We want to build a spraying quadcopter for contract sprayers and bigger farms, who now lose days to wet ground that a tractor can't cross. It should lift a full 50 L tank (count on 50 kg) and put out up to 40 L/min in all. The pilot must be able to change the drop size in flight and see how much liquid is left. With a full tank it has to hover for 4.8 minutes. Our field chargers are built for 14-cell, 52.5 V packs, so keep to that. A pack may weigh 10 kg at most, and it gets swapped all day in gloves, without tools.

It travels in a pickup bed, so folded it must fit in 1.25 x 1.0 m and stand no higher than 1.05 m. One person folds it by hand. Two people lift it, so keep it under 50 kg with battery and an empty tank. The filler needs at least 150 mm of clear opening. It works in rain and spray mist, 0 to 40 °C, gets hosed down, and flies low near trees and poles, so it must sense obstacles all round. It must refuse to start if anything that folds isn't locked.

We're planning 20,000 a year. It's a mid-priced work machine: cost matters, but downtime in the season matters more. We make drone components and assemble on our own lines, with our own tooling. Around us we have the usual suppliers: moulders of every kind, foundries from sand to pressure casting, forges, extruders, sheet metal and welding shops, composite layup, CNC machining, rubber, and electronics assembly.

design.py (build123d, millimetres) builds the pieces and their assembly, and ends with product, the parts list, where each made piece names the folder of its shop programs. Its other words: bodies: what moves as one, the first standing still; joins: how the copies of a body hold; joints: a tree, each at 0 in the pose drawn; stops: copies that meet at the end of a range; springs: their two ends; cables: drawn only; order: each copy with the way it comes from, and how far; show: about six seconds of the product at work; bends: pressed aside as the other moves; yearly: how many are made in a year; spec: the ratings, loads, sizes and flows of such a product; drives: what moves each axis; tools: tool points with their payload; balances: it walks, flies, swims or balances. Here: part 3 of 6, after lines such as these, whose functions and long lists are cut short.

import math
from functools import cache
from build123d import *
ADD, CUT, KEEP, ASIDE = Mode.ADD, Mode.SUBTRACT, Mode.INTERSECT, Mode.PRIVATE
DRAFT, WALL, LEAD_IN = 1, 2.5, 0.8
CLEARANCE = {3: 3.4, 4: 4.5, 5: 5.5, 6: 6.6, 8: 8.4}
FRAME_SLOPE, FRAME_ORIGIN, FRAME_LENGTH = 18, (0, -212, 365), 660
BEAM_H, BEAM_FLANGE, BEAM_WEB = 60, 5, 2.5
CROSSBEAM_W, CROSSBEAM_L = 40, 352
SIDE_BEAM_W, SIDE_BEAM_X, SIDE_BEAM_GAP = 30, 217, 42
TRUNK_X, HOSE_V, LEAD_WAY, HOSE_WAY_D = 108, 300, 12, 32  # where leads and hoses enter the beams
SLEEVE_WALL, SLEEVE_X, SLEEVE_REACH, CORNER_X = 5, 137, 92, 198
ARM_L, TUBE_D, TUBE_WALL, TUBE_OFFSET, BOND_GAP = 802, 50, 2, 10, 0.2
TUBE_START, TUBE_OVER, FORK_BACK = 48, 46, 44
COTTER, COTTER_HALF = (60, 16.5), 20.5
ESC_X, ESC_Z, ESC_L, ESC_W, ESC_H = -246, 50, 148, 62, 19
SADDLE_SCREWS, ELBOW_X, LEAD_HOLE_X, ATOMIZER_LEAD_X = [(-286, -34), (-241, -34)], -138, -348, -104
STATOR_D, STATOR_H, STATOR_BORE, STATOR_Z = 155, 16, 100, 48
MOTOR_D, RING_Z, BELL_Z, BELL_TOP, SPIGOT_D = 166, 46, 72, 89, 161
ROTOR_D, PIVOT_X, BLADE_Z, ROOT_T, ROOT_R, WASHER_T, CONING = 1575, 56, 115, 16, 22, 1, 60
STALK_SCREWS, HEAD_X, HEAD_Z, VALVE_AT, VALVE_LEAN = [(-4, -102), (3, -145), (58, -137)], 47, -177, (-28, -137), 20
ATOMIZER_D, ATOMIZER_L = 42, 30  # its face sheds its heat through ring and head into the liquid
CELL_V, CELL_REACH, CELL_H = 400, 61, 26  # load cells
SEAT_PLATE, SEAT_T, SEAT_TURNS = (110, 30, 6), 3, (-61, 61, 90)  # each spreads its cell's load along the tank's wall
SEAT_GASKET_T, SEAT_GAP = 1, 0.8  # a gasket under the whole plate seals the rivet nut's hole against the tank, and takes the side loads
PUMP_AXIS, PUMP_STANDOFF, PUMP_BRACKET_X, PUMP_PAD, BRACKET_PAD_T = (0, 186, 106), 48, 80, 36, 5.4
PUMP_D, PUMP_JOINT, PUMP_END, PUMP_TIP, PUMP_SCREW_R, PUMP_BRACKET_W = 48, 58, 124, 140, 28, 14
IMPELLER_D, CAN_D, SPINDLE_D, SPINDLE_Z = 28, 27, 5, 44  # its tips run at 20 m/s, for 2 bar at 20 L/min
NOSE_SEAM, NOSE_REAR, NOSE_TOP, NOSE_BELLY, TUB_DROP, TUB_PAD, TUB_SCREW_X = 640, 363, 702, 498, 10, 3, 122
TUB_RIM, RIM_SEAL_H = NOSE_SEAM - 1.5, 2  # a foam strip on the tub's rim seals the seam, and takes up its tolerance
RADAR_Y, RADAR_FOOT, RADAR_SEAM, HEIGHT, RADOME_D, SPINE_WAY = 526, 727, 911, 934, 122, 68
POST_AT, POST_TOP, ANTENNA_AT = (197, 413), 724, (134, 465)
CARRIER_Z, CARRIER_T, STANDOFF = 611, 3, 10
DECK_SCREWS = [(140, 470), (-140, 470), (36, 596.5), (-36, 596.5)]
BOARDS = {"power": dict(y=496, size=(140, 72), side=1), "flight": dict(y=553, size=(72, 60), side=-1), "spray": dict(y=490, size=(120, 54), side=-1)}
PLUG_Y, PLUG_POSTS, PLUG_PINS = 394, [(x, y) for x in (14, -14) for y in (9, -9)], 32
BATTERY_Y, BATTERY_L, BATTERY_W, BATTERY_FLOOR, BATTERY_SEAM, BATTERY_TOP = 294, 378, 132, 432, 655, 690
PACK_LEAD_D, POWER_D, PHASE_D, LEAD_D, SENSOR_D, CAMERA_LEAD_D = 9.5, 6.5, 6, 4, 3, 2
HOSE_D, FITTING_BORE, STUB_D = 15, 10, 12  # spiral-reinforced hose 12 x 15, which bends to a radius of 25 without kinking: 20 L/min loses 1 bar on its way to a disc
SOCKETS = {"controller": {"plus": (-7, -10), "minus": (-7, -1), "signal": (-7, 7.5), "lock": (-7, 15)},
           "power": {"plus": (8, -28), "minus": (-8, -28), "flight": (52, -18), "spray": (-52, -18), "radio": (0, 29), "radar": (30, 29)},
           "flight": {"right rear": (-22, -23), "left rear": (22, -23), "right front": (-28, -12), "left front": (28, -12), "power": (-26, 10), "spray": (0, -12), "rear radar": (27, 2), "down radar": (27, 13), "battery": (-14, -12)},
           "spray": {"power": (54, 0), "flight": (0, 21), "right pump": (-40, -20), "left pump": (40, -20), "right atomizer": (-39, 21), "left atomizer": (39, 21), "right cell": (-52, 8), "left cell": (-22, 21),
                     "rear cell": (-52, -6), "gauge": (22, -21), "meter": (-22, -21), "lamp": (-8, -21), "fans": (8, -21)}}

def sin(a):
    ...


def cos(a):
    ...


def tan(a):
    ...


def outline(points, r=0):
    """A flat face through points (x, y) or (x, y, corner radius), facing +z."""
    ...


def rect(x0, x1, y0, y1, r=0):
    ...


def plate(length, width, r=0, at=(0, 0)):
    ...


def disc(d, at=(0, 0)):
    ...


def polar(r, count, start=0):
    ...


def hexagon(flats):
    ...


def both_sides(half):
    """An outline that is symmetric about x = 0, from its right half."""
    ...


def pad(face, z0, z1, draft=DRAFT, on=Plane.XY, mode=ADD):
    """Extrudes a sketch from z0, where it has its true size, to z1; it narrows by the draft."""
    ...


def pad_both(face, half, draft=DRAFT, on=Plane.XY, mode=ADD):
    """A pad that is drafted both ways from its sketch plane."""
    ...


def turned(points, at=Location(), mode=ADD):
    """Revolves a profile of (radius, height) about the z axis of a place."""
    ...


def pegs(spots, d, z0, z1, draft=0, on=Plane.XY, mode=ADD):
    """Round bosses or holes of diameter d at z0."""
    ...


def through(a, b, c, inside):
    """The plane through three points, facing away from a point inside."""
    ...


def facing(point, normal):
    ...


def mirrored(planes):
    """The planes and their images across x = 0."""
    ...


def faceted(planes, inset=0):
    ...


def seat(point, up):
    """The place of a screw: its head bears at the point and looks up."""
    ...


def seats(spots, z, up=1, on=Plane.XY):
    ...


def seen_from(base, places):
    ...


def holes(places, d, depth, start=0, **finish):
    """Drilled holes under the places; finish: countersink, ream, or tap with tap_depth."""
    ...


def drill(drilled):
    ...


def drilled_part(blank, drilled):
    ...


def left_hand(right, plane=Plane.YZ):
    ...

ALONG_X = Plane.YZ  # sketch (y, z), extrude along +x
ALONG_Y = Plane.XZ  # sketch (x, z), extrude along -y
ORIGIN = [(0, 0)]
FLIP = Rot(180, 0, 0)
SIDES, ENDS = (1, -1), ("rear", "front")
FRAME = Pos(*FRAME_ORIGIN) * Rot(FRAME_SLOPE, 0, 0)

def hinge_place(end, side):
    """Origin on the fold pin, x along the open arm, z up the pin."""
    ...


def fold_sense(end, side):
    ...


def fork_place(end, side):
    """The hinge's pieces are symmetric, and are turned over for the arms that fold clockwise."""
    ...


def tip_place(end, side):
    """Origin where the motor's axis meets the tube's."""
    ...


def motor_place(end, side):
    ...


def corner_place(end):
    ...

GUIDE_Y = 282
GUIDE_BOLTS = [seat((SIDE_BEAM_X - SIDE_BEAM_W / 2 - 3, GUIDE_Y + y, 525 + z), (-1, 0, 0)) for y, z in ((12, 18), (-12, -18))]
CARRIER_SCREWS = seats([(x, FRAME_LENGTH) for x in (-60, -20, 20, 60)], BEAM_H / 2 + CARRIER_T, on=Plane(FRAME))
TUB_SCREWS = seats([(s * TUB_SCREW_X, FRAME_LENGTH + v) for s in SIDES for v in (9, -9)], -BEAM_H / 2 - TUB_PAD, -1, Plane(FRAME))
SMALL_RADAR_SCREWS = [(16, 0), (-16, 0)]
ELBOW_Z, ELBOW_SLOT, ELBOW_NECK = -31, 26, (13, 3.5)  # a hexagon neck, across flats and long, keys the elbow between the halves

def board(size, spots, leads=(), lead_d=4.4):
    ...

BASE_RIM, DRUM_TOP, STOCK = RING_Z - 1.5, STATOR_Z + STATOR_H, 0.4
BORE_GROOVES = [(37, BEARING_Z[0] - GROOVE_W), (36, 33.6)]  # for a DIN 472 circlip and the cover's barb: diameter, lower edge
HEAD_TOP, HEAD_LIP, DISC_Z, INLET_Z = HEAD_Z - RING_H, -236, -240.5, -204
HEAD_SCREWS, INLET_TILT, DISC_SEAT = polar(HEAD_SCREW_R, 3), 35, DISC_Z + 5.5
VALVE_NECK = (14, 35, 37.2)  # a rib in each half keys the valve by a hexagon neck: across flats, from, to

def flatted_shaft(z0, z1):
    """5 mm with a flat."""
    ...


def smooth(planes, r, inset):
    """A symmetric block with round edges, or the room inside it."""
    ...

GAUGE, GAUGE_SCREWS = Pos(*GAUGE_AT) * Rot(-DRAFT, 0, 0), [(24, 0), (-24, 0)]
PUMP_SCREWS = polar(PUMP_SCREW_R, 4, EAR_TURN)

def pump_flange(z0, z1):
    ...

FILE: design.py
IMPELLER_Z, IMPELLER_BACK, MAGNET_Z = (46, 93.7), PUMP_JOINT - 3.5, (68, 92)


def impeller_moulding():
    back = IMPELLER_BACK
    with BuildPart() as impeller:
        turned([(2.05, back), (2.3, IMPELLER_Z[0]), (4.8, IMPELLER_Z[0]), (5, back), (IMPELLER_D / 2, back), (IMPELLER_D / 2, back + 2.2), (5.6, back + 2.2), (5.4, MAGNET_Z[0]), (5, MAGNET_Z[0]), (4.75, IMPELLER_Z[1]), (2.45, IMPELLER_Z[1])])
        vane = pad(rect(7, IMPELLER_D / 2 - 0.3, -0.9, 0.9), back, 43.5, mode=ASIDE)
        add([Rot(0, 0, 60 * k) * vane for k in range(6)])
    return impeller.part


def impeller_holes():
    return holes(seats(ORIGIN, IMPELLER_Z[1]), SPINDLE_D + 0.1, IMPELLER_Z[1] - IMPELLER_Z[0] + 1)


def make_impeller():
    return drilled_part(impeller_moulding(), impeller_holes())


PUMP_KEY, PUMP_LEAD, END_SCREWS, END_SEAT = (2.6, PUMP_D / 2 + 1.6), (12, 0), [(0, 13), (0, -13)], PUMP_END + 6


def make_pump_housing():
    """Four ribs make a shoulder for the bracket, and a fifth keys into it."""
    foot = PUMP_JOINT + 3
    with BuildPart() as housing:
        pump_flange(foot, foot + 4)
        turned([(0, foot), (PUMP_D / 2, foot), (PUMP_D / 2 - 0.8, PUMP_END, 1), (0, PUMP_END)])
        for k in range(4):
            pad(rect(22, PUMP_D / 2 + 3.2, -2, 2, 0.8), foot, PUMP_BRACKET_X - PUMP_BRACKET_W / 2, on=Plane(Rot(0, 0, 90 * k)))
        pad(rect(22, PUMP_KEY[1], -PUMP_KEY[0] / 2 - 0.1, PUMP_KEY[0] / 2 + 0.1), foot, PUMP_BRACKET_X + PUMP_BRACKET_W, 0.6)
        turned([(0, foot), (21.4, foot), (21.05, MAGNET_Z[1]), (20.6, MAGNET_Z[1]), (20.2, PUMP_END - WALL, 1), (0, PUMP_END - WALL)], mode=CUT)
        pegs(PUMP_SCREWS, 3.2, foot, foot + 4, mode=CUT)
        pegs(END_SCREWS, 6.4, PUMP_END - WALL, PUMP_END - 11, DRAFT)
        pegs(END_SCREWS, 2.2, PUMP_END - 11, PUMP_END, -0.6, mode=CUT)
        pegs([PUMP_LEAD], 6, PUMP_END - 4, PUMP_END, mode=CUT)
    return housing.part


def make_pump_cover():
    """Closes the motor's housing and carries its connector: a flanged cup with four guard lugs."""
    rim, r = PUMP_END - 3, PUMP_D / 2
    with BuildPart() as cover:
        turned([(0, rim), (r + 4, rim), (r + 3.9, rim + 3), (r + 1.8, rim + 3), (r + 1.5, PUMP_TIP, 2), (0, PUMP_TIP)])
        for k in range(4):
            pad(rect(r, r + 8.5, -2.2, 2.2, 1), rim, rim + 7, on=Plane(Rot(0, 0, 45 + 90 * k)))
        turned([(0, rim), (r - 0.6, rim), (r - 0.9, PUMP_TIP - WALL, 0.8), (0, PUMP_TIP - WALL)], mode=CUT)
        pegs(END_SCREWS, 10.4, PUMP_TIP - WALL, END_SEAT - 2, DRAFT)
        pegs(END_SCREWS, 7, END_SEAT - 2, PUMP_END, DRAFT)
        pegs(END_SCREWS, 6.2, PUMP_TIP, END_SEAT, DRAFT, mode=CUT)
        pegs(END_SCREWS, 3.2, PUMP_END, END_SEAT, mode=CUT)
        pegs([PUMP_LEAD], 8.1, PUMP_TIP - WALL, PUMP_TIP, mode=CUT)
    return cover.part


def pump_bracket_moulding():
    """About the pump's axis (x), with z toward the tank: a ring, a foot, and an arm to the tank's insert."""
    top, half, down = PUMP_STANDOFF - 1, PUMP_BRACKET_W / 2, Vector(-sin(45), -cos(45))
    foot = [tuple(down * reach + Vector(down.Y, -down.X) * across)[:2] for reach, across in ((22, -14), (44, -7), (44, 7), (22, 14))]
    with BuildPart() as bracket:
        pad_both(disc(PUMP_D + 8), half, on=ALONG_X)
        pad_both(outline(foot, 2), half, on=ALONG_X)
        pad_both(outline([(-4, 24), (6, top), (PUMP_PAD + 8, top), (PUMP_PAD + 8, top - BRACKET_PAD_T), (PUMP_PAD - 7, top - BRACKET_PAD_T), (25, 6)], 1), half, on=ALONG_X)
        for s in SIDES:
            pad(outline([(0.5, 27), (8.5, top - 3.5), (PUMP_PAD - 9.5, top - 3.5), (23.5, 13.5), (13, 23.7)], 1), s * half, s * 1.5, on=ALONG_X, mode=CUT)
            pad(outline([tuple(down * reach + Vector(down.Y, -down.X) * across)[:2] for reach, across in ((25.6, -10), (41.5, -5.2), (41.5, 5.2), (25.6, 10), (27, 0))], 0.8), s * half, s * 1.5, on=ALONG_X, mode=CUT)
            pegs(ORIGIN, PUMP_D - 0.1, s * half, 0, DRAFT, ALONG_X, CUT)
            pad(rect(22, PUMP_KEY[1] + 0.1, -PUMP_KEY[0] / 2 - 0.1, PUMP_KEY[0] / 2 + 0.1), s * half, 0, on=ALONG_X, mode=CUT)
    return bracket.part


def pump_bracket_holes():
    return holes(seats([(0, PUMP_PAD)], PUMP_STANDOFF - 1 - BRACKET_PAD_T, -1), CLEARANCE[5], BRACKET_PAD_T + 2)


def make_pump_bracket():
    return drilled_part(pump_bracket_moulding(), pump_bracket_holes())


# ---------------------------------------------------------------- nose

NOSE_MIDDLE, NOSE_EDGE_R = (0, 450, NOSE_SEAM - 20), 5
NOSE_TIP, NOSE_CHEEK, WING_FRONT, WING_TIP, WING_REAR = (39, 638), (125, 503), (226, 479), (252, 412), (226, NOSE_REAR)
TUB_END, TUB_WING_END, TUB_LEAD_WAY = CORNER_X - 6, 210, (180, 612)


def upright(a, b, lean):
    """The wall over the seam's edge from a to b; it leans in by that angle above the seam, or below it if negative."""
    normal = Vector(b[1] - a[1], a[0] - b[0]).normalized()
    normal = normal if normal.dot(Vector(*a) - Vector(*NOSE_MIDDLE[:2])) > 0 else -normal
    return facing((*a, NOSE_SEAM), normal + Vector(0, 0, tan(lean)))


def deck_skin(inset):
    band, rear = NOSE_SEAM + 4, upright(WING_REAR, (0, NOSE_REAR), 1.5)
    ridge = [(70, 572, NOSE_TOP), (*NOSE_TIP, band), (*NOSE_CHEEK, band + 6)]
    wings = [rear, upright(NOSE_CHEEK, WING_FRONT, 8), upright(WING_FRONT, WING_TIP, 12), upright(WING_TIP, WING_REAR, 12), facing((0, NOSE_REAR, 668), (0, 0.14, 1))]
    centre = [rear, upright(NOSE_TIP, (0, NOSE_TIP[1]), 3), upright(NOSE_TIP, NOSE_CHEEK, 3), facing((0, 0, NOSE_TOP), (0, 0, 1)), through(*ridge, NOSE_MIDDLE),
              through(ridge[0], ridge[1], (0, NOSE_TIP[1], band), NOSE_MIDDLE), through(ridge[0], ridge[2], (88, NOSE_REAR, NOSE_TOP), NOSE_MIDDLE)]
    bay = [facing((0, 0, NOSE_SEAM + 3), (0, 0, -1)), facing((0, 426, NOSE_SEAM), (0, 1, -0.05)), facing((70, 426, NOSE_SEAM), (63, 27, -5)), facing((0, 300, 0), (0, -1, 0))]
    with BuildPart() as skin:
        add([smooth([*planes, facing((0, 0, NOSE_SEAM - 20), (0, 0, -1))], NOSE_EDGE_R, inset) for planes in (wings, centre)])
        add(faceted(mirrored(bay), -inset * 1.2), mode=CUT)
        radome_plan(RADOME_D / 2 + 3.5 - inset, NOSE_SEAM + 10, RADAR_FOOT - inset, 1.5, Plane.XY.shift_origin((0, RADAR_Y)))
        for side in SIDES:
            turned([(0, NOSE_SEAM + 5), (37 - inset, NOSE_SEAM + 5), (29.4 - inset, POST_TOP - inset, 4 - inset), (0, POST_TOP - inset)], Pos(side * POST_AT[0], POST_AT[1]))
        split(bisect_by=Plane.XY.offset(NOSE_SEAM))
    return skin.part


def radome_plan(r, z0, z1, draft, on=Plane.XY, mode=ADD):
    """A round column with a flat spine behind it."""
    spine = r - RADOME_D / 2
    pegs(ORIGIN, 2 * r, z0, z1, draft, on, mode)
    pad(rect(-38 - spine, 38 + spine, -82 - spine, 0, 13 + spine), z0, z1, draft, on, mode)


RADAR_SCREWS = [(x, RADAR_Y + y) for x, y in polar(36, 4, 45)]
POST_SCREWS = [(side * POST_AT[0], POST_AT[1] + y) for side in SIDES for y in (13, -13)]
PLUG_SCREWS = [(48, PLUG_Y), (-48, PLUG_Y)]


def make_nose_deck():
    outer = deck_skin(0)
    with BuildPart() as deck:
        add(outer)
        add(deck_skin(WALL), mode=CUT)
        add([deck_skin(1) & turned([(0, CARRIER_Z + CARRIER_T), (4.8, CARRIER_Z + CARRIER_T), (5.7, NOSE_TOP), (0, NOSE_TOP)], Pos(*spot), ASIDE) for spot in DECK_SCREWS])
        pegs(DECK_SCREWS, 9.6, CARRIER_Z + CARRIER_T, NOSE_SEAM, -0.6)
        for spot in DECK_SCREWS:
            pegs([spot], 3.8, CARRIER_Z, NOSE_SEAM + (10 if spot[1] < RADAR_Y else 35), mode=CUT)
        pegs([(0, RADAR_Y)], 24, RADAR_FOOT - WALL, RADAR_FOOT, mode=CUT)
        pegs([(0, RADAR_Y - SPINE_WAY)], 14, RADAR_FOOT - WALL, RADAR_FOOT, mode=CUT)
        pegs(RADAR_SCREWS, CLEARANCE[4], RADAR_FOOT - WALL, RADAR_FOOT, mode=CUT)
        pegs([(side * POST_AT[0], POST_AT[1]) for side in SIDES], 10, POST_TOP - WALL, POST_TOP, mode=CUT)
        pegs(POST_SCREWS, CLEARANCE[3], POST_TOP - WALL, POST_TOP, mode=CUT)
        pad(plate(48, 36, 6, (0, PLUG_Y)), NOSE_SEAM, NOSE_SEAM + 3, 0, mode=CUT)
        pegs(PLUG_SCREWS, 3.8, NOSE_SEAM, NOSE_SEAM + 3, mode=CUT)
    return deck.part


CHIN = through((*NOSE_TIP, NOSE_SEAM), (0, NOSE_TIP[1], NOSE_SEAM), (0, 596, 546), NOSE_MIDDLE)
PILOT_CAMERA = Plane(origin=(0, 596 + 42 * 16 / 94, 562), x_dir=(1, 0, 0), z_dir=CHIN.z_dir).location
ANTENNA_FOOT, DUCT_SCREWS = 533, [(52, 392), (-52, 392)]
FLOOR_WAYS, SOCKET_OUT, SOCKET_IN = [(0, 440), (30, 440), (-30, 440)], 24, 12  # sealed sockets for the leads of tank, lamp, down radar and fans
WALL_WAYS = [seat((side * TUB_LEAD_WAY[0], NOSE_REAR + (NOSE_SEAM - TUB_LEAD_WAY[1]) * tan(DRAFT), TUB_LEAD_WAY[1]), (0, -1, -tan(DRAFT))) for side in SIDES]
TUB_WINGS = [upright(WING_REAR, (0, NOSE_REAR), -DRAFT), upright(NOSE_CHEEK, WING_FRONT, -6.5), Plane(FRAME * Pos(0, 0, -BEAM_H / 2 - TUB_DROP) * FLIP)]


def tub_block(planes, inset):
    return smooth([*planes, facing((0, 0, NOSE_SEAM + 20), (0, 0, 1)), facing((260, 0, 0), (1, 0, 0))], NOSE_EDGE_R, inset)


@cache
def tub_skin(inset):
    rear, wings, low = TUB_WINGS[0], TUB_WINGS, (116, 500, 546)
    centre = [rear, CHIN, through((*NOSE_TIP, NOSE_SEAM), (*NOSE_CHEEK, NOSE_SEAM), (52, 596, 546), NOSE_MIDDLE), facing((NOSE_CHEEK[0], 0, NOSE_SEAM), (1, 0, -0.1)), facing((0, 0, NOSE_BELLY), (0, 0, -1)),
              facing((0, 596, 546), (0, 0.55, -1)), facing(low, (1, 0.1, -1))]
    with BuildPart() as skin:
        add([tub_block(planes, inset) for planes in (wings, centre)])
        pegs([(side * ANTENNA_AT[0], ANTENNA_AT[1]) for side in SIDES], 20 - 2 * inset, ANTENNA_FOOT + 20, ANTENNA_FOOT + inset, DRAFT)
        pad(outline(both_sides([(TUB_END, 300), (TUB_END, 469), (TUB_WING_END, 469), (TUB_WING_END, 700)])), 400, NOSE_SEAM, 0, mode=KEEP)
    return skin.part


@cache
def tub_moulding():
    outer, room = tub_skin(0), tub_skin(WALL)
    with BuildPart() as tub:
        add(outer)
        add(room, mode=CUT)
        for side in SIDES:
            pad(plate(23, 41, 8, (side * TUB_SCREW_X, FRAME_LENGTH)), -BEAM_H / 2 - TUB_DROP + 2, -BEAM_H / 2, 22, Plane(FRAME))
            pad(plate(17.5, 35.5, 6, (side * TUB_SCREW_X, FRAME_LENGTH)), -BEAM_H / 2 - TUB_DROP, -BEAM_H / 2 - TUB_PAD, 22, Plane(FRAME), CUT)
        pegs([(side * ANTENNA_AT[0], ANTENNA_AT[1]) for side in SIDES], CLEARANCE[5], ANTENNA_FOOT, ANTENNA_FOOT + WALL, mode=CUT)
        for spot in DECK_SCREWS[2:]:  # two wells take screws through the carrier into the deck, and so tie the nose into one box
            add(tub_skin(1) & turned([(0, CARRIER_Z), (7.3, CARRIER_Z), (8.7, 530), (0, 530)], Pos(*spot), ASIDE))
        pegs(DECK_SCREWS[2:], 10, CARRIER_Z - TUB_PAD, 520, -DRAFT, mode=CUT)
        pegs(DECK_SCREWS[2:], CLEARANCE[5], CARRIER_Z - TUB_PAD, CARRIER_Z, mode=CUT)
        split(bisect_by=Plane.XY.offset(TUB_RIM), keep=Keep.BOTTOM)
        pegs(DUCT_SCREWS, 3.8, NOSE_BELLY, NOSE_BELLY + WALL, mode=CUT)
        pegs(FLOOR_WAYS, LEAD_WAY + 0.2, NOSE_BELLY, NOSE_BELLY + WALL, mode=CUT)
    return tub.part


def tub_holes():
    return holes(TUB_SCREWS, CLEARANCE[5], TUB_PAD + 2) + holes(seats(SMALL_RADAR_SCREWS, 0, on=Plane(PILOT_CAMERA)), CLEARANCE[4], 4) + holes([PILOT_CAMERA] + WALL_WAYS, LEAD_WAY, 5)


def make_nose_tub():
    return drilled_part(tub_moulding(), tub_holes())


def rim_seal(which):
    """The strip on the tub's rear (0) or front (-1) rim."""
    with BuildPart() as strip:
        extrude(tub_moulding().faces().filter_by(Plane.XY).group_by(Axis.Z)[-1].sort_by(Axis.Y)[which], RIM_SEAL_H)
    return strip.part


# A foam wall round each front corner's sleeve closes the nose's wing; it is 1.5 larger than the room
WING_SEAL_X, WING_SEAL_T, WING_SEAL_WAYS = 156.5, 6, [(400, 624), (420, 646)]
WING_SEAL = [(366, 512, 5), (364, 667, 5), (493, 649, 5), (494.5, NOSE_SEAM, 20), (484.5, 550, 5)]


def wing_seal_face():
    centre = corner_place("front").position
    sleeve_way = Pos(centre.Y, centre.Z) * Rot(0, 0, FRAME_SLOPE) * plate(CROSSBEAM_W + 2 * SLEEVE_WALL - 3, BEAM_H + 2 * SLEEVE_WALL - 3, 5)
    return (outline(WING_SEAL) - sleeve_way - [disc(SENSOR_D, spot) for spot in WING_SEAL_WAYS]).face()


def make_wing_seal():
    with BuildPart() as seal:
        pad(wing_seal_face(), 0, WING_SEAL_T, 0, ALONG_X)
    return seal.part


RADOME_DRAFT, CAP_SCREWS, FOOT_PLATE_T = 0.9, polar(30, 3, 30), 3
RADOME_TOP_R = RADOME_D / 2 - (RADAR_SEAM - RADAR_FOOT) * tan(RADOME_DRAFT)
CAMERAS = [Rot(0, 0, turn) * seat((0, RADOME_TOP_R - 0.3, RADAR_SEAM + 11), (0, 1, 0)) for turn in (0, 116, -116)]

def make_radome():
    with BuildPart() as radome:
        radome_plan(RADOME_D / 2, RADAR_FOOT, RADAR_SEAM, RADOME_DRAFT)
        radome_plan(RADOME_D / 2 - WALL, RADAR_FOOT, RADAR_SEAM - WALL, RADOME_DRAFT, mode=CUT)
        pegs(CAP_SCREWS, 3.8, RADAR_SEAM - WALL, RADAR_SEAM, mode=CUT)
        pegs([(0, -SPINE_WAY)], 14, RADAR_SEAM - WALL, RADAR_SEAM, mode=CUT)
    return radome.part


def make_radome_foot():
    """Bonded into the radome; the radar's screws go through it, so that radar and radome lift off as one"""
    with BuildPart() as foot:
        radome_plan(RADOME_D / 2 - WALL - 0.2, RADAR_FOOT, RADAR_FOOT + FOOT_PLATE_T, RADOME_DRAFT)
        for spots, d in ((ORIGIN, 24), ([(0, -SPINE_WAY)], 14), ([(x, y - RADAR_Y) for x, y in RADAR_SCREWS], CLEARANCE[4])):
            pegs(spots, d, RADAR_FOOT, RADAR_FOOT + FOOT_PLATE_T, mode=CUT)
    return foot.part


def radar_cap_moulding():
    with BuildPart() as cap:
        radome_plan(RADOME_TOP_R - 0.2, RADAR_SEAM, HEIGHT, 1.5)
        fillet(cap.edges().group_by(Axis.Z)[-1], 3)
        radome_plan(RADOME_TOP_R - 0.2 - WALL, RADAR_SEAM, HEIGHT - WALL, 1.5, mode=CUT)
        pegs(CAP_SCREWS, 7.6, HEIGHT - WALL, RADAR_SEAM, DRAFT)
        pegs(CAP_SCREWS, 2.9, RADAR_SEAM, HEIGHT - 3, 0.6, mode=CUT)
    return cap.part


def radar_cap_holes():
    return holes(CAMERAS, 11, 5)


def make_radar_cap():
    return drilled_part(radar_cap_moulding(), radar_cap_holes())


def board_spots(name):
    (length, width), y = BOARDS[name]["size"], BOARDS[name]["y"]
    return [(s * (length / 2 - 5), y + t * (width / 2 - 5)) for s in SIDES for t in SIDES]


def board_place(name):
    up = BOARDS[name]["side"] > 0
    return Pos(0, BOARDS[name]["y"], CARRIER_Z + (STANDOFF if up else CARRIER_T - STANDOFF)) * (Location() if up else Rot(0, 180, 0))


def nose_board(name):
    return board(BOARDS[name]["size"], [(x, y - BOARDS[name]["y"]) for x, y in board_spots(name)], [at for plug, at in SOCKETS[name].items() if plug in ("plus", "minus")], 3.75)


def make_power_board():
    return nose_board("power")


def make_flight_board():
    return nose_board("flight")


def make_spray_board():
    return nose_board("spray")


CARRIER_BEND_R, CARRIER_LAP, RADIO_AT, STANDOFF_HOLE = 3, 14, (0, 560), 4.2
DAMPER_H = STANDOFF - CARRIER_T  # soft mounts keep the rotors' shake from the flight board's gyros
CARRIER_KNEE = FRAME_ORIGIN[1] + (CARRIER_Z - FRAME_ORIGIN[2]) / tan(FRAME_SLOPE) - BEAM_H / 2 / sin(FRAME_SLOPE)
CARRIER_TAIL = (CARRIER_Z - FRAME_ORIGIN[2] - BEAM_H / 2 * cos(FRAME_SLOPE)) / sin(FRAME_SLOPE) - FRAME_LENGTH + CARRIER_LAP
CARRIER_PLAN = [(75, 456, 2), (148, 456, 5), (148, 480, 5), (114, 490, 5), (44, 604, 5)]


def carrier_holes():
    """Diameter and place of each hole in the flat part."""
    return ([(CLEARANCE[3] if name == "flight" else STANDOFF_HOLE, spot) for name in BOARDS for spot in board_spots(name)] + [(CLEARANCE[5], spot) for spot in DECK_SCREWS]
            + [(CLEARANCE[4], (x, RADIO_AT[1])) for x, _ in SMALL_RADAR_SCREWS] + [(20, (x, 482)) for x in (90, -90)])


def make_board_carrier():
    def flank(up):
        r = CARRIER_BEND_R + up
        knee = CARRIER_KNEE - up * tan(FRAME_SLOPE / 2)
        tail = (CARRIER_KNEE - CARRIER_TAIL * cos(FRAME_SLOPE) - up * sin(FRAME_SLOPE), CARRIER_Z - CARRIER_TAIL * sin(FRAME_SLOPE) + up * cos(FRAME_SLOPE))
        return [tail, (knee, CARRIER_Z + up, r), (610, CARRIER_Z + up)]

    with BuildPart() as carrier:
        pad(outline(flank(0) + flank(CARRIER_T)[::-1]), -150, 150, 0, ALONG_X)
        pad(outline(both_sides([(75, 380)] + CARRIER_PLAN)), 580, 620, 0, mode=KEEP)
        for d, spot in carrier_holes():
            pegs([spot], d, CARRIER_Z, CARRIER_Z + CARRIER_T, mode=CUT)
        drill(holes(CARRIER_SCREWS, CLEARANCE[5], 4))
    return carrier.part


PLUG_FLOOR, PLUG_TOP, BUSBAR_Z, BUSBAR_T, POST_H = NOSE_SEAM + 3, NOSE_SEAM + 12, NOSE_SEAM - 10, 3, 26
POST_D, POST_SHANK = 11, 9  # the shank bears on the busbar, so that the nut clamps metal only
POST_COLLAR, POST_FLATS, POST_SEAL = (16, 2.5), 14, (12.8, 1.15)  # a spanner holds the collar while the nut is tightened; it squeezes an O-ring
SIGNAL_PLUG, SIGNAL_FOOT = (7, 16), PLUG_FLOOR
LUG_WASHER = (11, 5.3, 1.2)  # DIN 6796, pressed flat: it keeps the lug tight as the copper settles
BUSBAR_OUTLINE, BUSBAR_LUGS = [(4, -19, 2), (74, -19, 4), (74, 19, 4), (4, 19, 2)], [(62, 9), (62, -9)]
FEED_X, FEED_Z = 42, 623.5  # the power board's leads leave the busbars here


def connector_moulding():
    pins = [(PLUG_PINS, 0), (-PLUG_PINS, 0)]
    with BuildPart() as body:
        pad(plate(108, 44, 20), PLUG_FLOOR, PLUG_TOP, 3)
        pad(plate(103, 39, 17.5), PLUG_FLOOR, PLUG_TOP - WALL, 3, mode=CUT)
        pegs(PLUG_POSTS, 15, PLUG_TOP - WALL, BUSBAR_Z + BUSBAR_T + 0.05, DRAFT)
        pegs(pins, 11, PLUG_TOP - WALL, PLUG_FLOOR, DRAFT)
        pegs([(x, 0) for x, _ in PLUG_SCREWS], 7.5, PLUG_TOP - WALL, PLUG_FLOOR, DRAFT)
        pegs(PLUG_POSTS, POST_SHANK + 0.5, PLUG_TOP, BUSBAR_Z, -0.6, mode=CUT)  # the posts float, and find the socket
        pegs(PLUG_POSTS, POST_SEAL[0], PLUG_TOP, PLUG_TOP - POST_SEAL[1], mode=CUT)
        pad(plate(SIGNAL_PLUG[0] + 0.2, SIGNAL_PLUG[1] + 0.2, 1), PLUG_TOP - WALL, PLUG_TOP, 0, mode=CUT)
        pegs(pins, 5.2, PLUG_FLOOR, PLUG_TOP, DRAFT, mode=CUT)
        pegs([(x, 0) for x, _ in PLUG_SCREWS], 2.3, PLUG_FLOOR, PLUG_TOP - 1, mode=CUT)
    return body.part


def connector_holes():
    return holes(seats([(PLUG_PINS, 0), (-PLUG_PINS, 0)], PLUG_TOP), 5.8, PLUG_TOP - PLUG_FLOOR + 3, ream=6)


def make_connector_body():
    return drilled_part(connector_moulding(), connector_holes())


POST_STUD, POST_THREAD, POST_NECK, BUSBAR_HOLE, CLINCH_HOLE = 31, 10, PLUG_TOP - BUSBAR_Z - BUSBAR_T, 6.2, 6.4


def make_power_post():
    with BuildPart() as post:
        turned([(0, -POST_STUD), (2.3, -POST_STUD), (3, -POST_STUD + 0.7), (3, -POST_NECK), (POST_SHANK / 2, -POST_NECK), (POST_SHANK / 2, 0),
                (POST_COLLAR[0] / 2, 0), (POST_COLLAR[0] / 2, POST_COLLAR[1]), (POST_D / 2, POST_COLLAR[1]), (POST_D / 2, POST_H - 1.5), (POST_D / 2 - 1.5, POST_H), (0, POST_H)])
        pad(plate(2 * POST_FLATS, POST_FLATS), -POST_STUD, POST_H, 0, mode=KEEP)
    return post.part


def make_busbar():
    with BuildPart() as bar:
        pad(outline(BUSBAR_OUTLINE), 0, BUSBAR_T, 0)
        pegs(PLUG_POSTS[:2], BUSBAR_HOLE, 0, BUSBAR_T, mode=CUT)
        pegs(BUSBAR_LUGS, CLINCH_HOLE, 0, BUSBAR_T, mode=CUT)
    return bar.part


DUCT_H, DUCT_L, FAN_X = 47, 56, 21.5
FAN_SCREWS = [(s * FAN_X + t * 16, t * 16) for s in SIDES for t in SIDES]
DUCT = Pos(0, NOSE_REAR + 3, NOSE_BELLY - DUCT_H / 2) * Rot(-90, 0, 0)  # z forward, y down


def duct_moulding():
    with BuildPart() as duct:
        pad(plate(92, DUCT_H, 4), 0, DUCT_L, 0.5)
        for s in SIDES:
            pad(rect(s * 44, s * 57, -DUCT_H / 2, -DUCT_H / 2 + 5.2, 1), 0, 36, 0.5)
        pad(plate(87.4, DUCT_H - 4.6, 2), 0, DUCT_L - WALL, 0.5, mode=CUT)
        for s in SIDES:
            for k in range(-2, 3):
                pad(plate(34 - 3 * k * k, 4.4, 2, (s * FAN_X, 6.6 * k)), DUCT_L - WALL, DUCT_L, 0, mode=CUT)
        pegs(FAN_SCREWS, CLEARANCE[3], DUCT_L - WALL, DUCT_L, mode=CUT)
    return duct.part


def duct_holes():
    return holes(seen_from(DUCT, seats(DUCT_SCREWS, NOSE_BELLY)), CLEARANCE[3], 7)


def make_fan_duct():
    return drilled_part(duct_moulding(), duct_holes())


# ---------------------------------------------------------------- battery (origin under its middle)

CASE_L, CASE_DRAFT, LID_PANEL, BUTTON_AT = 344, 0.6, 0.8, (20, -38)
LATCH_X, LATCH_Z, LATCH_GAP, LATCH_SWING = 183, 620, 0.6, 7  # each latch is a sprung hook whose pin lies under the tip of its nose, so that a lifting battery pulls it shut
LATCH_HALF, LATCH_HUB, LATCH_T, LATCH_BACK, LATCH_RAMP, LATCH_TAIL = 10.5, 12, 4, 11, 35, 20
LATCH_PIN, LATCH_GROOVE, LATCH_CLIP_Z = (5, 8, 2, 35), (4, 0.75), 31  # shank, head, its height, length; the groove for a DIN 6799 clip, and how far it lies from the head
LATCH_SPRING_Z, LATCH_PEG = 16, (4.5, 3)  # a peg on the latch and one on the guide seat the spring
GUIDE_BACK, GUIDE_T, GUIDE_RAIL, GUIDE_CHEEK = SIDE_BEAM_X - SIDE_BEAM_W / 2, 3, (24, 27.5), (12, 15.5)
WELL, WELL_DEPTH, GAUGE_LIGHT_AT = (170, 52), 16, (-10, -38)  # a hollow in the lid leaves 33 mm for gloved fingers under the handle
LID_WELLS = [(122, -42), (122, 42), (122, 52), (78, 65), (54, 116)]
CELLS_FOOT, CELLS_TOP = BATTERY_FLOOR + WALL + 1, BATTERY_SEAM - 8
CASE_SCREWS, HANDLE_SCREWS = [(x, y) for x in (181, -181) for y in (52, -52)], [(152, 0), (-152, 0)]
TONGUE = [(BATTERY_L / 2, -BATTERY_W / 2, 6), (BATTERY_L / 2, BATTERY_W / 2, 6), (90, BATTERY_W / 2, 8), (64, 127, 8)]


def case_vents(side):
    """Four rows of louvres between the ribs; the fans' air passes through them, round the sealed pack."""
    return [pad(plate(11, 22, 2, (x + 7.5 * s, z)), side * (BATTERY_W / 2 + 4), side * (BATTERY_W / 2 - 8), DRAFT, ALONG_Y, ASIDE) for x in range(-90, 91, 36) for s in SIDES for z in range(470, 570, 32)]


def make_battery_case():
    with BuildPart() as case:
        pad(plate(CASE_L, BATTERY_W - 4, 8), BATTERY_SEAM, BATTERY_FLOOR, CASE_DRAFT)
        pad(plate(BATTERY_L - 3.4, BATTERY_W, 6), BATTERY_SEAM, BATTERY_SEAM - 3)
        rib = pad(plate(4.4, BATTERY_W - 0.4), BATTERY_SEAM - 3, BATTERY_FLOOR + 30, 0.5, mode=ASIDE)
        add([Pos(x, 0, 0) * rib for x in range(-144, 145, 36)])
        for s in SIDES:
            pad(plate(CASE_L + 16, 4.4, 0, (0, GUIDE_Y - BATTERY_Y + s * 30)), BATTERY_SEAM - 3, BATTERY_FLOOR + 30, 0.5)  # these straddle the guides' rails
        pad(plate(CASE_L - 5, BATTERY_W - 9, 5.5), BATTERY_SEAM, BATTERY_FLOOR + WALL, CASE_DRAFT, mode=CUT)
        pegs(CASE_SCREWS, CLEARANCE[4], BATTERY_SEAM - 3, BATTERY_SEAM, mode=CUT)
        add([vent for s in SIDES for vent in case_vents(s)], mode=CUT)
    return case.part


def make_battery_lid():
    inner = [(x - WALL, y - math.copysign(WALL, y), r - 2) for x, y, r in TONGUE]
    with BuildPart() as lid:
        pad(outline(both_sides(TONGUE)), BATTERY_SEAM, BATTERY_TOP)
        pad(outline(both_sides(inner)), BATTERY_SEAM, BATTERY_TOP - WALL, mode=CUT)
        pad(plate(WELL[0] + 2 * WALL, WELL[1] + 2 * WALL, 12), BATTERY_TOP - WALL, BATTERY_TOP - WELL_DEPTH - WALL, 15)
        pad(plate(*WELL, 10), BATTERY_TOP, BATTERY_TOP - WELL_DEPTH, 15, mode=CUT)
        pegs([GAUGE_LIGHT_AT], 3, BATTERY_TOP - WALL, BATTERY_TOP, mode=CUT)
        for length, width, at in ((62, 20, (0, -38)), (150, 24, (0, 42)), (216, 3, (0, -56)), (96, 50, (0, 86)), *[(2.2, 49, (x, y)) for x in (128, -128) for y in (39, -39)]):
            pad(plate(length, width, 1, at), BATTERY_TOP, BATTERY_TOP - LID_PANEL, 0, mode=CUT)
        pegs([(s * x, y) for s in SIDES for x, y in LID_WELLS], 5.5, BATTERY_TOP, BATTERY_TOP - LID_PANEL, mode=CUT)
        for x, y in [(x, y) for x in (170, -170) for y in (-40, -31, 28, 38)]:
            pad(plate(24, 3, 1, (x, y)), BATTERY_TOP, BATTERY_TOP + 1.5, 5)
        pegs(CASE_SCREWS, 9, BATTERY_TOP - WALL, BATTERY_SEAM, DRAFT)
        pegs(CASE_SCREWS, 3.3, BATTERY_SEAM, BATTERY_TOP - 3, mode=CUT)
        pegs(HANDLE_SCREWS, 9, BATTERY_TOP - WALL, BATTERY_TOP - 14, DRAFT)
        pegs(HANDLE_SCREWS, 3.3, BATTERY_TOP - 14, BATTERY_TOP, mode=CUT)
        pegs([BUTTON_AT], 12.2, BATTERY_TOP - WALL, BATTERY_TOP, mode=CUT)
    return lid.part


def handle_moulding():
    z = BATTERY_TOP
    with BuildPart() as handle:
        pad_both(outline(both_sides([(98, z + 17, 10), (124, z, 1), (182, z, 1), (182, z + 8, 3), (134, z + 8, 10), (104, z + 28, 20)])), 17.5, 0.6, ALONG_Y)
        for s in SIDES:
            for x in range(-80, 81, 32):
                pad(plate(29.5, 5.6, 1, (x, z + 22.5)), s * 17.5, s * 1.5, 0.6, ALONG_Y, CUT)
            for t in SIDES:
                pad(outline([(t * 97, z + 19.7), (t * 125, z + 2.6), (t * 147.5, z + 2.5), (t * 147.5, z + 5.5), (t * 132, z + 5.6), (t * 104, z + 24.8), (t * 97, z + 25.3)], 0.8), s * 17.5, s * 1.5, 0.6, ALONG_Y, CUT)
                for length, x in ((3.8, HANDLE_SCREWS[0][0]), (23, 168)):
                    pad(plate(length, 3, 1, (t * x, z + 4)), s * 17.5, s * 1.5, 0.6, ALONG_Y, CUT)
    return handle.part


def handle_holes():
    return holes(seats(HANDLE_SCREWS, BATTERY_TOP + 8), CLEARANCE[4], 10)


def make_battery_handle():
    return drilled_part(handle_moulding(), handle_holes())


LATCH_NOSE, LATCH_ROOM = BATTERY_TOP + LATCH_GAP - LATCH_Z, GUIDE_BACK - GUIDE_T - LATCH_X  # from the pin up to the nose, and out to the guide's plate
LATCH_STOP = LATCH_Z + (LATCH_ROOM * cos(LATCH_SWING) - LATCH_BACK) / sin(LATCH_SWING)  # the plate ends where the open latch leans on it
LATCH_CHEEK = GUIDE_CHEEK[1] - (LATCH_ROOM - LATCH_PIN[1] / 2) * tan(DRAFT)  # where the pin's head bears


@cache
def guide_moulding():
    """Right-hand guide in place: a plate on the side beam, rails and a ledge for the battery, and two cheeks for its latch."""
    back, face, ledge, rib = GUIDE_BACK, GUIDE_BACK - GUIDE_T, BATTERY_SEAM - 3, 610
    on, reach, post = ALONG_X.shift_origin((0, GUIDE_Y, 0)), CASE_L / 2 + 1, BATTERY_L / 2 + 0.6
    inner, outer = GUIDE_CHEEK
    with BuildPart() as guide:
        pad(outline(both_sides([(28, 492, 5), (28, ledge, 2), (16, ledge), (16, BATTERY_TOP, 1), (inner - 0.5, BATTERY_TOP, 1), (inner - 0.5, LATCH_STOP, 0.6)])), back, face, on=on)
        for s in SIDES:
            pad(rect(s * GUIDE_RAIL[0], s * GUIDE_RAIL[1], 496, ledge - 1), face, reach, on=on)
            pad(rect(s * inner, s * outer, ledge - 1, BATTERY_TOP - 1), face, post, on=on)
            pad(rect(s * inner, s * outer, rib + 1, ledge - 1), face, reach + 2, on=on)
            for z in (rib, ledge - 3.2):
                pad(rect(s * inner, s * 26, z, z + 3.3), face, reach + 2, on=on)
        for z in (496, 570):
            pad(rect(-26, 26, z, z + 3.3), face, reach + 2, on=on)
        pegs([(0, LATCH_Z + LATCH_SPRING_Z)], LATCH_PEG[0], face, face - LATCH_PEG[1], 5, on)
        pegs([(s.position.Y - GUIDE_Y, s.position.Z) for s in GUIDE_BOLTS], CLEARANCE[5], face, back, on=on, mode=CUT)
    return guide.part


BATTERY_LATCH = Pos(LATCH_X, 0, LATCH_Z) * Rot(90, 0, 0)  # x outward, y up, z along its pin
LATCH_PIN_SEAT = seat((LATCH_X, GUIDE_Y - LATCH_CHEEK, LATCH_Z), (0, -1, 0))


def guide_holes():
    """The pin's head passes through the rear rail; both cheeks are drilled in line."""
    return holes([LATCH_PIN_SEAT], LATCH_PIN[1] + 1, 8, LATCH_CHEEK - GUIDE_RAIL[1]) + holes([LATCH_PIN_SEAT], LATCH_PIN[0] + 0.1, 2 * LATCH_CHEEK + 1)


@cache
def make_right_battery_guide():
    return drilled_part(guide_moulding(), guide_holes())


def make_battery_latch():
    """About its pin: the tail stops on the guide's plate, the shank is cranked round the lid, and the ramp over the nose is lead-in and thumb tab."""
    arm, throat, nose, land, ramp = LATCH_T / 2, LATCH_BACK - LATCH_T, LATCH_NOSE, 1.5, 12
    lip, top, shelf = ramp * tan(LATCH_RAMP), nose + land + ramp, nose + LATCH_T
    tail = [(-arm, -arm), (LATCH_ROOM - 3, -LATCH_TAIL - 1, 1), (LATCH_ROOM, -LATCH_TAIL - 1, 0.5), (LATCH_ROOM, 2 - LATCH_TAIL, 1), (arm, 0)]
    outside = [(arm, 21, 2), (LATCH_BACK, 28.5, 5), (LATCH_BACK, shelf, 1), (5.2, shelf, 0.8), (lip + 3.3, top, 0.5)]
    inside = [(lip, top, 1), (0, nose + land, 1), (0, nose, 0.4), (throat, nose, 1), (throat, 30.5, 2), (-arm, 23, 5)]
    with BuildPart() as latch:
        pad_both(outline(tail + outside + inside), LATCH_HALF, 0.5)
        pad_both(disc(11), LATCH_HUB, 0.5)
        pad_both(outline([(4, shelf - 1), (LATCH_BACK - 1, shelf - 1), (LATCH_BACK - 1, top - 2)]), 1.5)
        pegs([(LATCH_SPRING_Z, 0)], LATCH_PEG[0], arm - 0.5, arm + LATCH_PEG[1], 5, ALONG_X)
        for s in SIDES:
            pegs(ORIGIN, LATCH_PIN[0] + 0.2, 0, s * LATCH_HUB, -0.55, mode=CUT)
    return latch.part


def make_left_battery_guide():
    return left_hand(make_right_battery_guide())


# ---------------------------------------------------------------- bought parts

CAP_HEAD, BUTTON_HEAD, PAN_HEAD = {3: 5.5, 4: 7, 5: 8.5, 6: 10, 8: 13}, {3: 5.7, 4: 7.6, 5: 9.5, 6: 10.5, 8: 14}, {2.9: 5.5, 3.5: 6.6, 4.2: 8, 4.8: 9.1}
LOCK_NUT = {3: (5.5, 4), 4: (7, 5), 5: (8, 6.2), 6: (10, 7), 8: (13, 9.2)}  # across flats, height


def lathed(points):
    with BuildPart() as part:
        turned(points)
    return part.part


def sleeve(outer, inner, z0, z1):
    return lathed([(inner / 2, z0), (outer / 2, z0), (outer / 2, z1), (inner / 2, z1)])


def socket_screw(d, length, head, high):
    with BuildPart() as screw:
        turned([(0, -length), (d / 2 - 0.5, -length), (d / 2, 0.5 - length), (d / 2, 0), *head, (0, high)])
        pad(hexagon(d * 0.62), high, high * 0.45, 0, mode=CUT)
    return screw.part


@cache
def cap_screw(d, length):
    r = CAP_HEAD[d] / 2
    return socket_screw(d, length, [(r, 0), (r, 0.9 * d), (r - 0.1 * d, d)], d)


@cache
def button_screw(d, length):
    r = BUTTON_HEAD[d] / 2
    return socket_screw(d, length, [(r, 0), (r, 0.08 * d), (0.8 * r, 0.34 * d), (0.42 * d, 0.55 * d)], 0.55 * d)


@cache
def tapping_screw(d, length):
    r = PAN_HEAD[d] / 2
    return lathed([(0, -length), (0.1 * d, -length), (d / 2, 0.8 * d - length), (d / 2, 0), (r, 0), (r, 0.48 * d), (0.66 * r, 0.83 * d), (0, 0.83 * d)])


@cache
def lock_nut(d):
    flats, high = LOCK_NUT[d]
    with BuildPart() as nut:
        pad(hexagon(flats), 0, 0.74 * high, 0)
        pegs(ORIGIN, 0.93 * flats, 0.74 * high, high, 15)
        pegs(ORIGIN, d, 0, high, mode=CUT)
    return nut.part


SHOULDER_BOLT = {10: (16, 7, 8, 13), 8: (13, 5.5, 6, 11)}  # ISO 7379: head, its height, thread, its length


def shoulder_bolt(d, length):
    head, high, thread, run = SHOULDER_BOLT[d]
    with BuildPart() as bolt:
        turned([(0, -length - run), (thread / 2, -length - run), (thread / 2, -length), (d / 2 - 0.015, -length), (d / 2 - 0.015, 0), (head / 2, 0), (head / 2, high - 1), (head / 2 - 1, high), (0, high)])
        pad(hexagon(d / 2), high, high / 2, 0, mode=CUT)
    return bolt.part


def flanged_bush(bore, length, flange):
    """ISO 3547 sizes: 1 mm wall and flange."""
    return lathed([(bore / 2 + 0.02, 1 - length), (bore / 2 + 0.8, 1 - length), (bore / 2 + 1.02, 1.6 - length), (bore / 2 + 1.02, 0), (flange / 2, 0), (flange / 2, 1), (bore / 2 + 0.02, 1)])


def block(length, width, z0, z1, r, screws=(), size=4, deep=8):
    """A sealed module, with tapped holes in its face at z0."""
    with BuildPart() as module:
        pad(plate(length, width, r), z0, z1, 0)
        fillet(module.edges().group_by(Axis.Z)[-1], min(r, 3) - 0.5)
        if screws:
            pegs(screws, size, z0, z0 + deep, mode=CUT)
    return module.part


def make_arm_tube():
    with BuildPart() as tube:
        turned([(TUBE_D / 2 - TUBE_WALL, TUBE_START - ARM_L), (TUBE_D / 2, TUBE_START - ARM_L), (TUBE_D / 2, TUBE_OVER), (TUBE_D / 2 - TUBE_WALL, TUBE_OVER)], ALONG_X.location)
        pegs([(COTTER[0] - ARM_L, s * (COTTER[1] + TUBE_OFFSET)) for s in SIDES], 5.1, -20, 20, mode=CUT)
        pegs(ORIGIN, CLEARANCE[5], -30, 30, on=ALONG_Y, mode=CUT)
        pegs([(LEAD_HOLE_X, 0)], 22, 15, 30, mode=CUT)
        pad(rect(ELBOW_X - ELBOW_SLOT - 4, ELBOW_X + 8.5, -8.5, 8.5, 8), -30, -15, 0, mode=CUT)
        pegs([(ATOMIZER_LEAD_X, 0)], 9, -30, -15, mode=CUT)
    return tube.part


SPRING_R, SPRING_H, SPRING_WIRE, SPRING_TIPS = 5, 5.6, 1.4, ((39, -6.6, 4.8), (-10.5, 8.85, -4.8))


def make_latch_spring():
    """About the lever's pin: one leg lies on the roller, the other on the knuckle's foot."""
    with BuildPart() as spring:
        add(sleeve(2 * SPRING_R + SPRING_WIRE, 2 * SPRING_R - SPRING_WIRE, -SPRING_H, SPRING_H))
        for angle, tip in zip((270, 210), SPRING_TIPS):
            root = (SPRING_R * cos(angle), SPRING_R * sin(angle), tip[2])
            run = Vector(tip) - Vector(root)
            pegs(ORIGIN, SPRING_WIRE - 0.04, 0, run.length, on=facing(root, run))
    return spring.part


def disc_spring(outer, inner, thick, high):
    """As fitted."""
    return lathed([(inner / 2, 0), (inner / 2, -thick), (outer / 2, -high), (outer / 2, thick - high)])


def make_stator():
    with BuildPart() as stator:
        turned([(STATOR_BORE / 2, STATOR_Z), (STATOR_D / 2, STATOR_Z), (STATOR_D / 2, DRUM_TOP), (STATOR_BORE / 2, DRUM_TOP)])
        coil = pad(rect(57, 75, -4.2, 4.2, 2), STATOR_Z - 3, DRUM_TOP + 3, 0, mode=ASIDE)
        add([Rot(0, 0, 10 * k) * coil for k in range(36)])
    return stator.part


def make_magnet_ring():
    inside, step = STATOR_D / 2 + 0.6, SPIGOT_D / 2
    return lathed([(inside, STATOR_Z - 1), (step, STATOR_Z - 1), (step, RING_Z), (MOTOR_D / 2, RING_Z), (MOTOR_D / 2, BELL_Z), (step, BELL_Z), (step, DRUM_TOP + 1), (inside, DRUM_TOP + 1)])


def make_circlip(groove, outer):
    with BuildPart() as clip:
        turned([(groove / 2, -1), (outer / 2, -1), (outer / 2, 0), (groove / 2, 0)])
        pad(rect(0, outer, -1, 1), -1, 0, 0, mode=CUT)
    return clip.part


def make_clevis_pin():
    (shank, head, high, length), (root, width) = LATCH_PIN, LATCH_GROOVE
    groove = [(shank / 2, -LATCH_CLIP_Z - width), (root / 2, -LATCH_CLIP_Z - width), (root / 2, -LATCH_CLIP_Z), (shank / 2, -LATCH_CLIP_Z)]
    return lathed([(0, -length), (shank / 2 - 1, -length), (shank / 2, 1 - length), *groove, (shank / 2, 0), (head / 2, 0), (head / 2, high - 0.5), (head / 2 - 0.5, high), (0, high)])


def make_e_clip():
    with BuildPart() as clip:
        add(sleeve(9, LATCH_GROOVE[0], 0, 0.7))
        pad(rect(0, 9, -1.6, 1.6), 0, 0.7, 0, mode=CUT)
    return clip.part


def make_bore_circlip():
    with BuildPart() as clip:
        turned([(15, -1.5), (BORE_GROOVES[0][0] / 2, -1.5), (BORE_GROOVES[0][0] / 2, 0), (15, 0)])
        pad(rect(12, 20, -4, 4), -1.5, 0, 0, mode=CUT)
    return clip.part


def make_load_cell():
    with BuildPart() as cell:
        pad(rect(-13, 13, -18, 18, 4), 0, 15, 0)
        pad(rect(9, CELL_REACH + 14, -16, 16, 6), 6, 20, 0)
        pegs([(CELL_REACH, 0)], 20, 20, CELL_H - SEAT_GAP - SEAT_T - 1)
        pegs([(28, 13), (42, 13)], 9, -17, 17, on=ALONG_Y, mode=CUT)
        pegs([(0, 10), (0, -10), (CELL_REACH, 0)], CLEARANCE[5], 0, CELL_H, mode=CUT)
    return cell.part


def make_sealed_insert():
    return lathed([(2.5, 1), (7, 1), (7, 0), (4.5, 0), (4.5, -14), (0, -14), (0, -12), (2.5, -12)])


def make_rod_antenna():
    return lathed([(0, -9), (2.5, -9), (2.5, 0), (9, 0), (9, 6), (4.5, 12), (4.2, 84), (2.5, 87), (0, 87)])


def make_work_light():
    with BuildPart() as lamp:
        pad(plate(88, 32, 4), 0, 46, 0)
        pegs(SMALL_RADAR_SCREWS, 4, 0, 8, mode=CUT)
        pegs([(x, z) for x in range(-32, 33, 16) for z in (15, 31)], 12, 16, 14, 30, ALONG_Y, CUT)
    return lamp.part


def make_pilot_camera():
    with BuildPart() as camera:
        add(block(58, 26, 0, 16, 4, SMALL_RADAR_SCREWS))
        turned([(0, 16), (8, 16), (7.5, 19), (4, 21), (0, 21.5)])
    return camera.part


def make_main_radar():
    with BuildPart() as radar:
        turned([(0, 0), (50, 0), (50, 26), (20, 28), (20, 34), (47, 36), (47, 166), (0, 168)])
        pegs([(x, y - RADAR_Y) for x, y in RADAR_SCREWS], 4, 0, 10, mode=CUT)
    return radar.part


def make_satellite_antenna():
    with BuildPart() as antenna:
        turned([(0, 0), (22, 0), (21, 29, 2.5), (0, 29)])
        pegs([(0, 13), (0, -13)], 3, 0, 8, mode=CUT)
    return antenna.part


def make_fan():
    with BuildPart() as fan:
        pad(plate(40, 40, 3), 0, 20, 0)
        turned([(10, 2), (19, 2), (19, 20), (10, 20)], mode=CUT)
        pegs([(16, 16), (-16, -16)], 3, 0, 20, mode=CUT)
    return fan.part


def make_grooved_pin():
    with BuildPart() as pin:
        turned([(0, 0), (3, 0), (3, 38.5), (1.8, 40), (0, 40)])
        pegs(polar(2.6, 3, 60), 1, 0.5, 9)
    return pin.part


def make_signal_plug():
    with BuildPart() as contacts:
        pad(plate(*SIGNAL_PLUG, 1), SIGNAL_FOOT, PLUG_TOP, 0)
        pad(plate(SIGNAL_PLUG[0] + 3, SIGNAL_PLUG[1] + 3, 2), PLUG_TOP, PLUG_TOP + 1.2, 0)
        pegs([(0, y) for y in (-6, -2, 2, 6)], 1.8, PLUG_TOP, BATTERY_SEAM)
    return contacts.part


def make_battery_socket():
    with BuildPart() as socket:
        pad(plate(92, 44, 8), BATTERY_SEAM, BATTERY_TOP - WALL, 0)
        pegs(PLUG_POSTS, POST_D, BATTERY_SEAM, PLUG_TOP + POST_H + 2, mode=CUT)
        pegs([(PLUG_PINS, 0), (-PLUG_PINS, 0)], 6.6, BATTERY_SEAM, BATTERY_TOP - 4, mode=CUT)
    return socket.part


def union_nut(end):
    """The outline of a fitting's last 12 mm: a neck, and the nut that grips the hose."""
    return [(7, end - 12), (7, end - 9), (9, end - 9), (9, end - 1), (8, end), (FITTING_BORE / 2, end)]


VALVE_END, NIPPLE_END, NOZZLE_END, METER_END, ELBOW_END = 24, 16, 18, 46, 19


def make_valve():
    with BuildPart() as valve:
        for end in (Location(), FLIP):
            turned([(FITTING_BORE / 2, 0), (9, 0), (9, 11), *union_nut(VALVE_END)], end)
        pegs(ORIGIN, 20, 0, VALVE_NECK[1] - 0.25, on=ALONG_X)
        pad(Rot(0, 0, 90) * hexagon(VALVE_NECK[0]), 0, 42, 0, ALONG_X)
        pegs(ORIGIN, 20, VALVE_NECK[2] + 0.25, 42, on=ALONG_X)
        pegs(ORIGIN, FITTING_BORE, -VALVE_END, VALVE_END, mode=CUT)
    return valve.part

def make_hose_barb():
    return lathed([(FITTING_BORE / 2, -7), (STUB_D / 2, -7), (STUB_D / 2, 0), (8, 0), (8, 3), *union_nut(NIPPLE_END)])


def make_feed_nozzle():
    return lathed([(FITTING_BORE / 2, -16), (STUB_D / 2 - 0.04, -16), (STUB_D / 2 - 0.04, 5.5), *union_nut(NOZZLE_END)])


ELBOW_IN, ELBOW_OUT = seat((0, 0, 19), (-1, 0, 0)), seat((0, 0, -36), (cos(25), 0, -sin(25)))


def make_hose_elbow():
    """The hose in the tube is crimped on before the elbow goes into the tube's slot."""
    with BuildPart() as elbow:
        turned([(0, ELBOW_NECK[1] + 0.05), (8, ELBOW_NECK[1] + 0.05), (8, 27, 4), (0, 27)])
        pegs(ORIGIN, HOSE_D, 0, ELBOW_SLOT - 2, on=Plane(ELBOW_IN))
        pad(hexagon(ELBOW_NECK[0]), -1, 5, 0)
        turned([(0, 0), (11, 0), (11, -4), (8.5, -4), (8.5, -10), (10.5, -10), (10.5, -26), (7.5, -28), (7.5, -44, 5), (0, -44)])
        pad_both(rect(-17, 17, -24, -11, 4), 2, 0, ALONG_Y)
        turned([(FITTING_BORE / 2, 0), (7, 0), *union_nut(ELBOW_END)], ELBOW_OUT)
        pegs(ORIGIN, FITTING_BORE + 0.4, -41.5, 24.4, mode=CUT)
        for mouth in (ELBOW_IN, ELBOW_OUT):
            pegs(ORIGIN, FITTING_BORE, 0, ELBOW_SLOT, on=Plane(mouth), mode=CUT)
    return elbow.part


def make_atomizer_motor():
    top, r, end = HEAD_Z + WALL, ATOMIZER_D / 2, HEAD_Z + ATOMIZER_L
    with BuildPart() as motor:
        turned([(2.55, HEAD_Z), (r, HEAD_Z), (r, top), (r + 2.5, top), (r + 2.5, top + 4), (r, top + 4), (r, end, 2), (0, end), (0, top + 20), (2.55, top + 20)])
        pegs(HEAD_SCREWS, 3, HEAD_Z, HEAD_Z + 10, mode=CUT)
    return motor.part


def make_atomizer_shaft():
    with BuildPart() as shaft:
        pegs(ORIGIN, 5, DISC_Z + 16, HEAD_Z + WALL + 19.9)
        add(flatted_shaft(DISC_Z + 7.5, DISC_Z + 16))
        pegs(ORIGIN, 3, DISC_Z, DISC_Z + 15.5, mode=CUT)
    return shaft.part


def make_level_gauge():
    with BuildPart() as gauge:
        turned([(0, -400), (6, -400), (6, -8), (10.9, -8), (10.9, 0), (12.4, 0), (12.4, 1.9), (15.8, 1.9), (15.8, 0), (16.8, 0), (16.8, 1), (26, 1), (26, 12), (24, 14), (17, 14), (16.5, 36, 3), (0, 36)])
        pad(plate(62, 14, 6.5) - disc(33), 1, 5, 0)
        pegs(GAUGE_SCREWS, 12, 5, 15, mode=CUT)
        pegs(GAUGE_SCREWS, CLEARANCE[5], 0, 5, mode=CUT)
    return gauge.part


def make_flow_meter():
    with BuildPart() as meter:
        pad(plate(56, 60, 6), 1, 40, 0)
        pad(plate(18, 92, 8), 1, 5, 0)
        pegs([(0, 38), (0, -38)], CLEARANCE[5], 0, 6, mode=CUT)
        for x in (17, -17):
            for s in SIDES:
                turned([(FITTING_BORE / 2, 29), (7, 29), *union_nut(METER_END)[1:]], seat((x, 0, 32), (0, s, 0)))
            pegs([(x, 32)], FITTING_BORE + 0.4, -30, 30, on=ALONG_Y, mode=CUT)
    return meter.part


def make_strainer():
    """Its tip fills the tank's outlet, so that all liquid passes the mesh."""
    with BuildPart() as strainer:
        pegs(polar(16.6, 8), 4.4, 0, 7)
        turned([(0, 7), (16, 7, 2), (16, 0), (14.1, 0), (14.1, 1.15), (12, 1.15), (12, -9), (9, -9), (9, -70), (8, -70), (8, -2), (0, -2)])
        for on in (ALONG_X, ALONG_Y):
            pad(rect(-4.5, 4.5, -62, -13, 2), -10, 10, 0, on, CUT)
    return strainer.part


def make_pump_connector():
    """Its lead leaves along x."""
    with BuildPart() as connector:
        turned([(0, -4), (4, -4), (4, 0), (6.5, 0), (6.5, 12, 3), (0, 12)])
        pegs([(0, 6)], 10, 0, 32, 2, ALONG_X)
    return connector.part


def plug(length, across, lead):
    """A mated pair of sealed round plugs on a lead that runs along x."""
    half, r = length / 2, across / 2
    with BuildPart() as pair:
        turned([(lead / 2, -half), (r - 0.8, -half), (r, 5 - half), (r, -0.5), (r - 0.4, 0), (r, 0.5), (r, half - 5), (r - 0.8, half), (lead / 2, half)], ALONG_X.location)
    return pair.part


def make_supply_plug():
    """A mated pair; its two leads run along x."""
    poles = [(SOCKETS["controller"][pole][1], 0) for pole in ("plus", "minus")]
    with BuildPart() as pair:
        pad(rect(poles[0][0] - 6, poles[1][0] + 6, -5.5, 5.5, 3), -20, 20, 0, ALONG_X)
        pegs(poles, POWER_D, -20, 20, on=ALONG_X, mode=CUT)
    return pair.part


def make_cable_lug():
    with BuildPart() as lug:
        pad(rect(-6, 16, -6, 6, 3), 0, 2, 0)
        pad(rect(12, 26, -7.5, 7.5, 2), 0, 8, 0)
        pegs(ORIGIN, CLEARANCE[5], 0, 2, mode=CUT)
    return lug.part


def o_ring(bore, cord, z):
    with BuildPart() as ring:
        with Locations((0, 0, z)):
            Torus((bore + cord) / 2, cord / 2)
    return ring.part


def grommet(hole, wall):
    r = hole / 2
    return lathed([(r - 0.8, 1.5), (r + 2.5, 1.5, 1), (r + 2.5, 0), (r, 0), (r, -wall), (r + 0.8, -wall), (r - 0.2, -wall - 1.5), (r - 0.8, -wall - 1.5)])


def make_push_button():
    return lathed([(0, -16), (6, -16), (6, 0), (7, 0), (6.6, 1.5), (4.6, 1.5), (4.5, 2.5), (0, 2.5)])


def make_button_nut():
    with BuildPart() as nut:
        pad(hexagon(14), 0, 2.5, 0)
        pegs(ORIGIN, 12, 0, 2.5, mode=CUT)
    return nut.part


# ---------------------------------------------------------------- where every copy lies

ARMS = [(end, side) for end in ENDS for side in SIDES]
ARM_NAMES = [f"{'right' if side > 0 else 'left'} {end}" for end, side in ARMS]
HINGES, FORKS, TIPS, MOTORS = ([place(end, side) for end, side in ARMS] for place in (hinge_place, fork_place, tip_place, motor_place))
HUBS, CONTROLLERS = [m * Rot(0, 0, 90) for m in MOTORS], [tip * Pos(ESC_X, 0, ESC_Z) for tip in TIPS]
ROOTS = [hub * Rot(0, 0, turn) * Pos(PIVOT_X, 0, BLADE_Z) for hub in HUBS for turn in (0, 180)]
ANTICLOCKWISE = [fold_sense(end, side) > 0 for end, side in ARMS]
STALKS, HEADS = TIPS[:2], [tip * Pos(HEAD_X, 0, 0) for tip in TIPS[:2]]
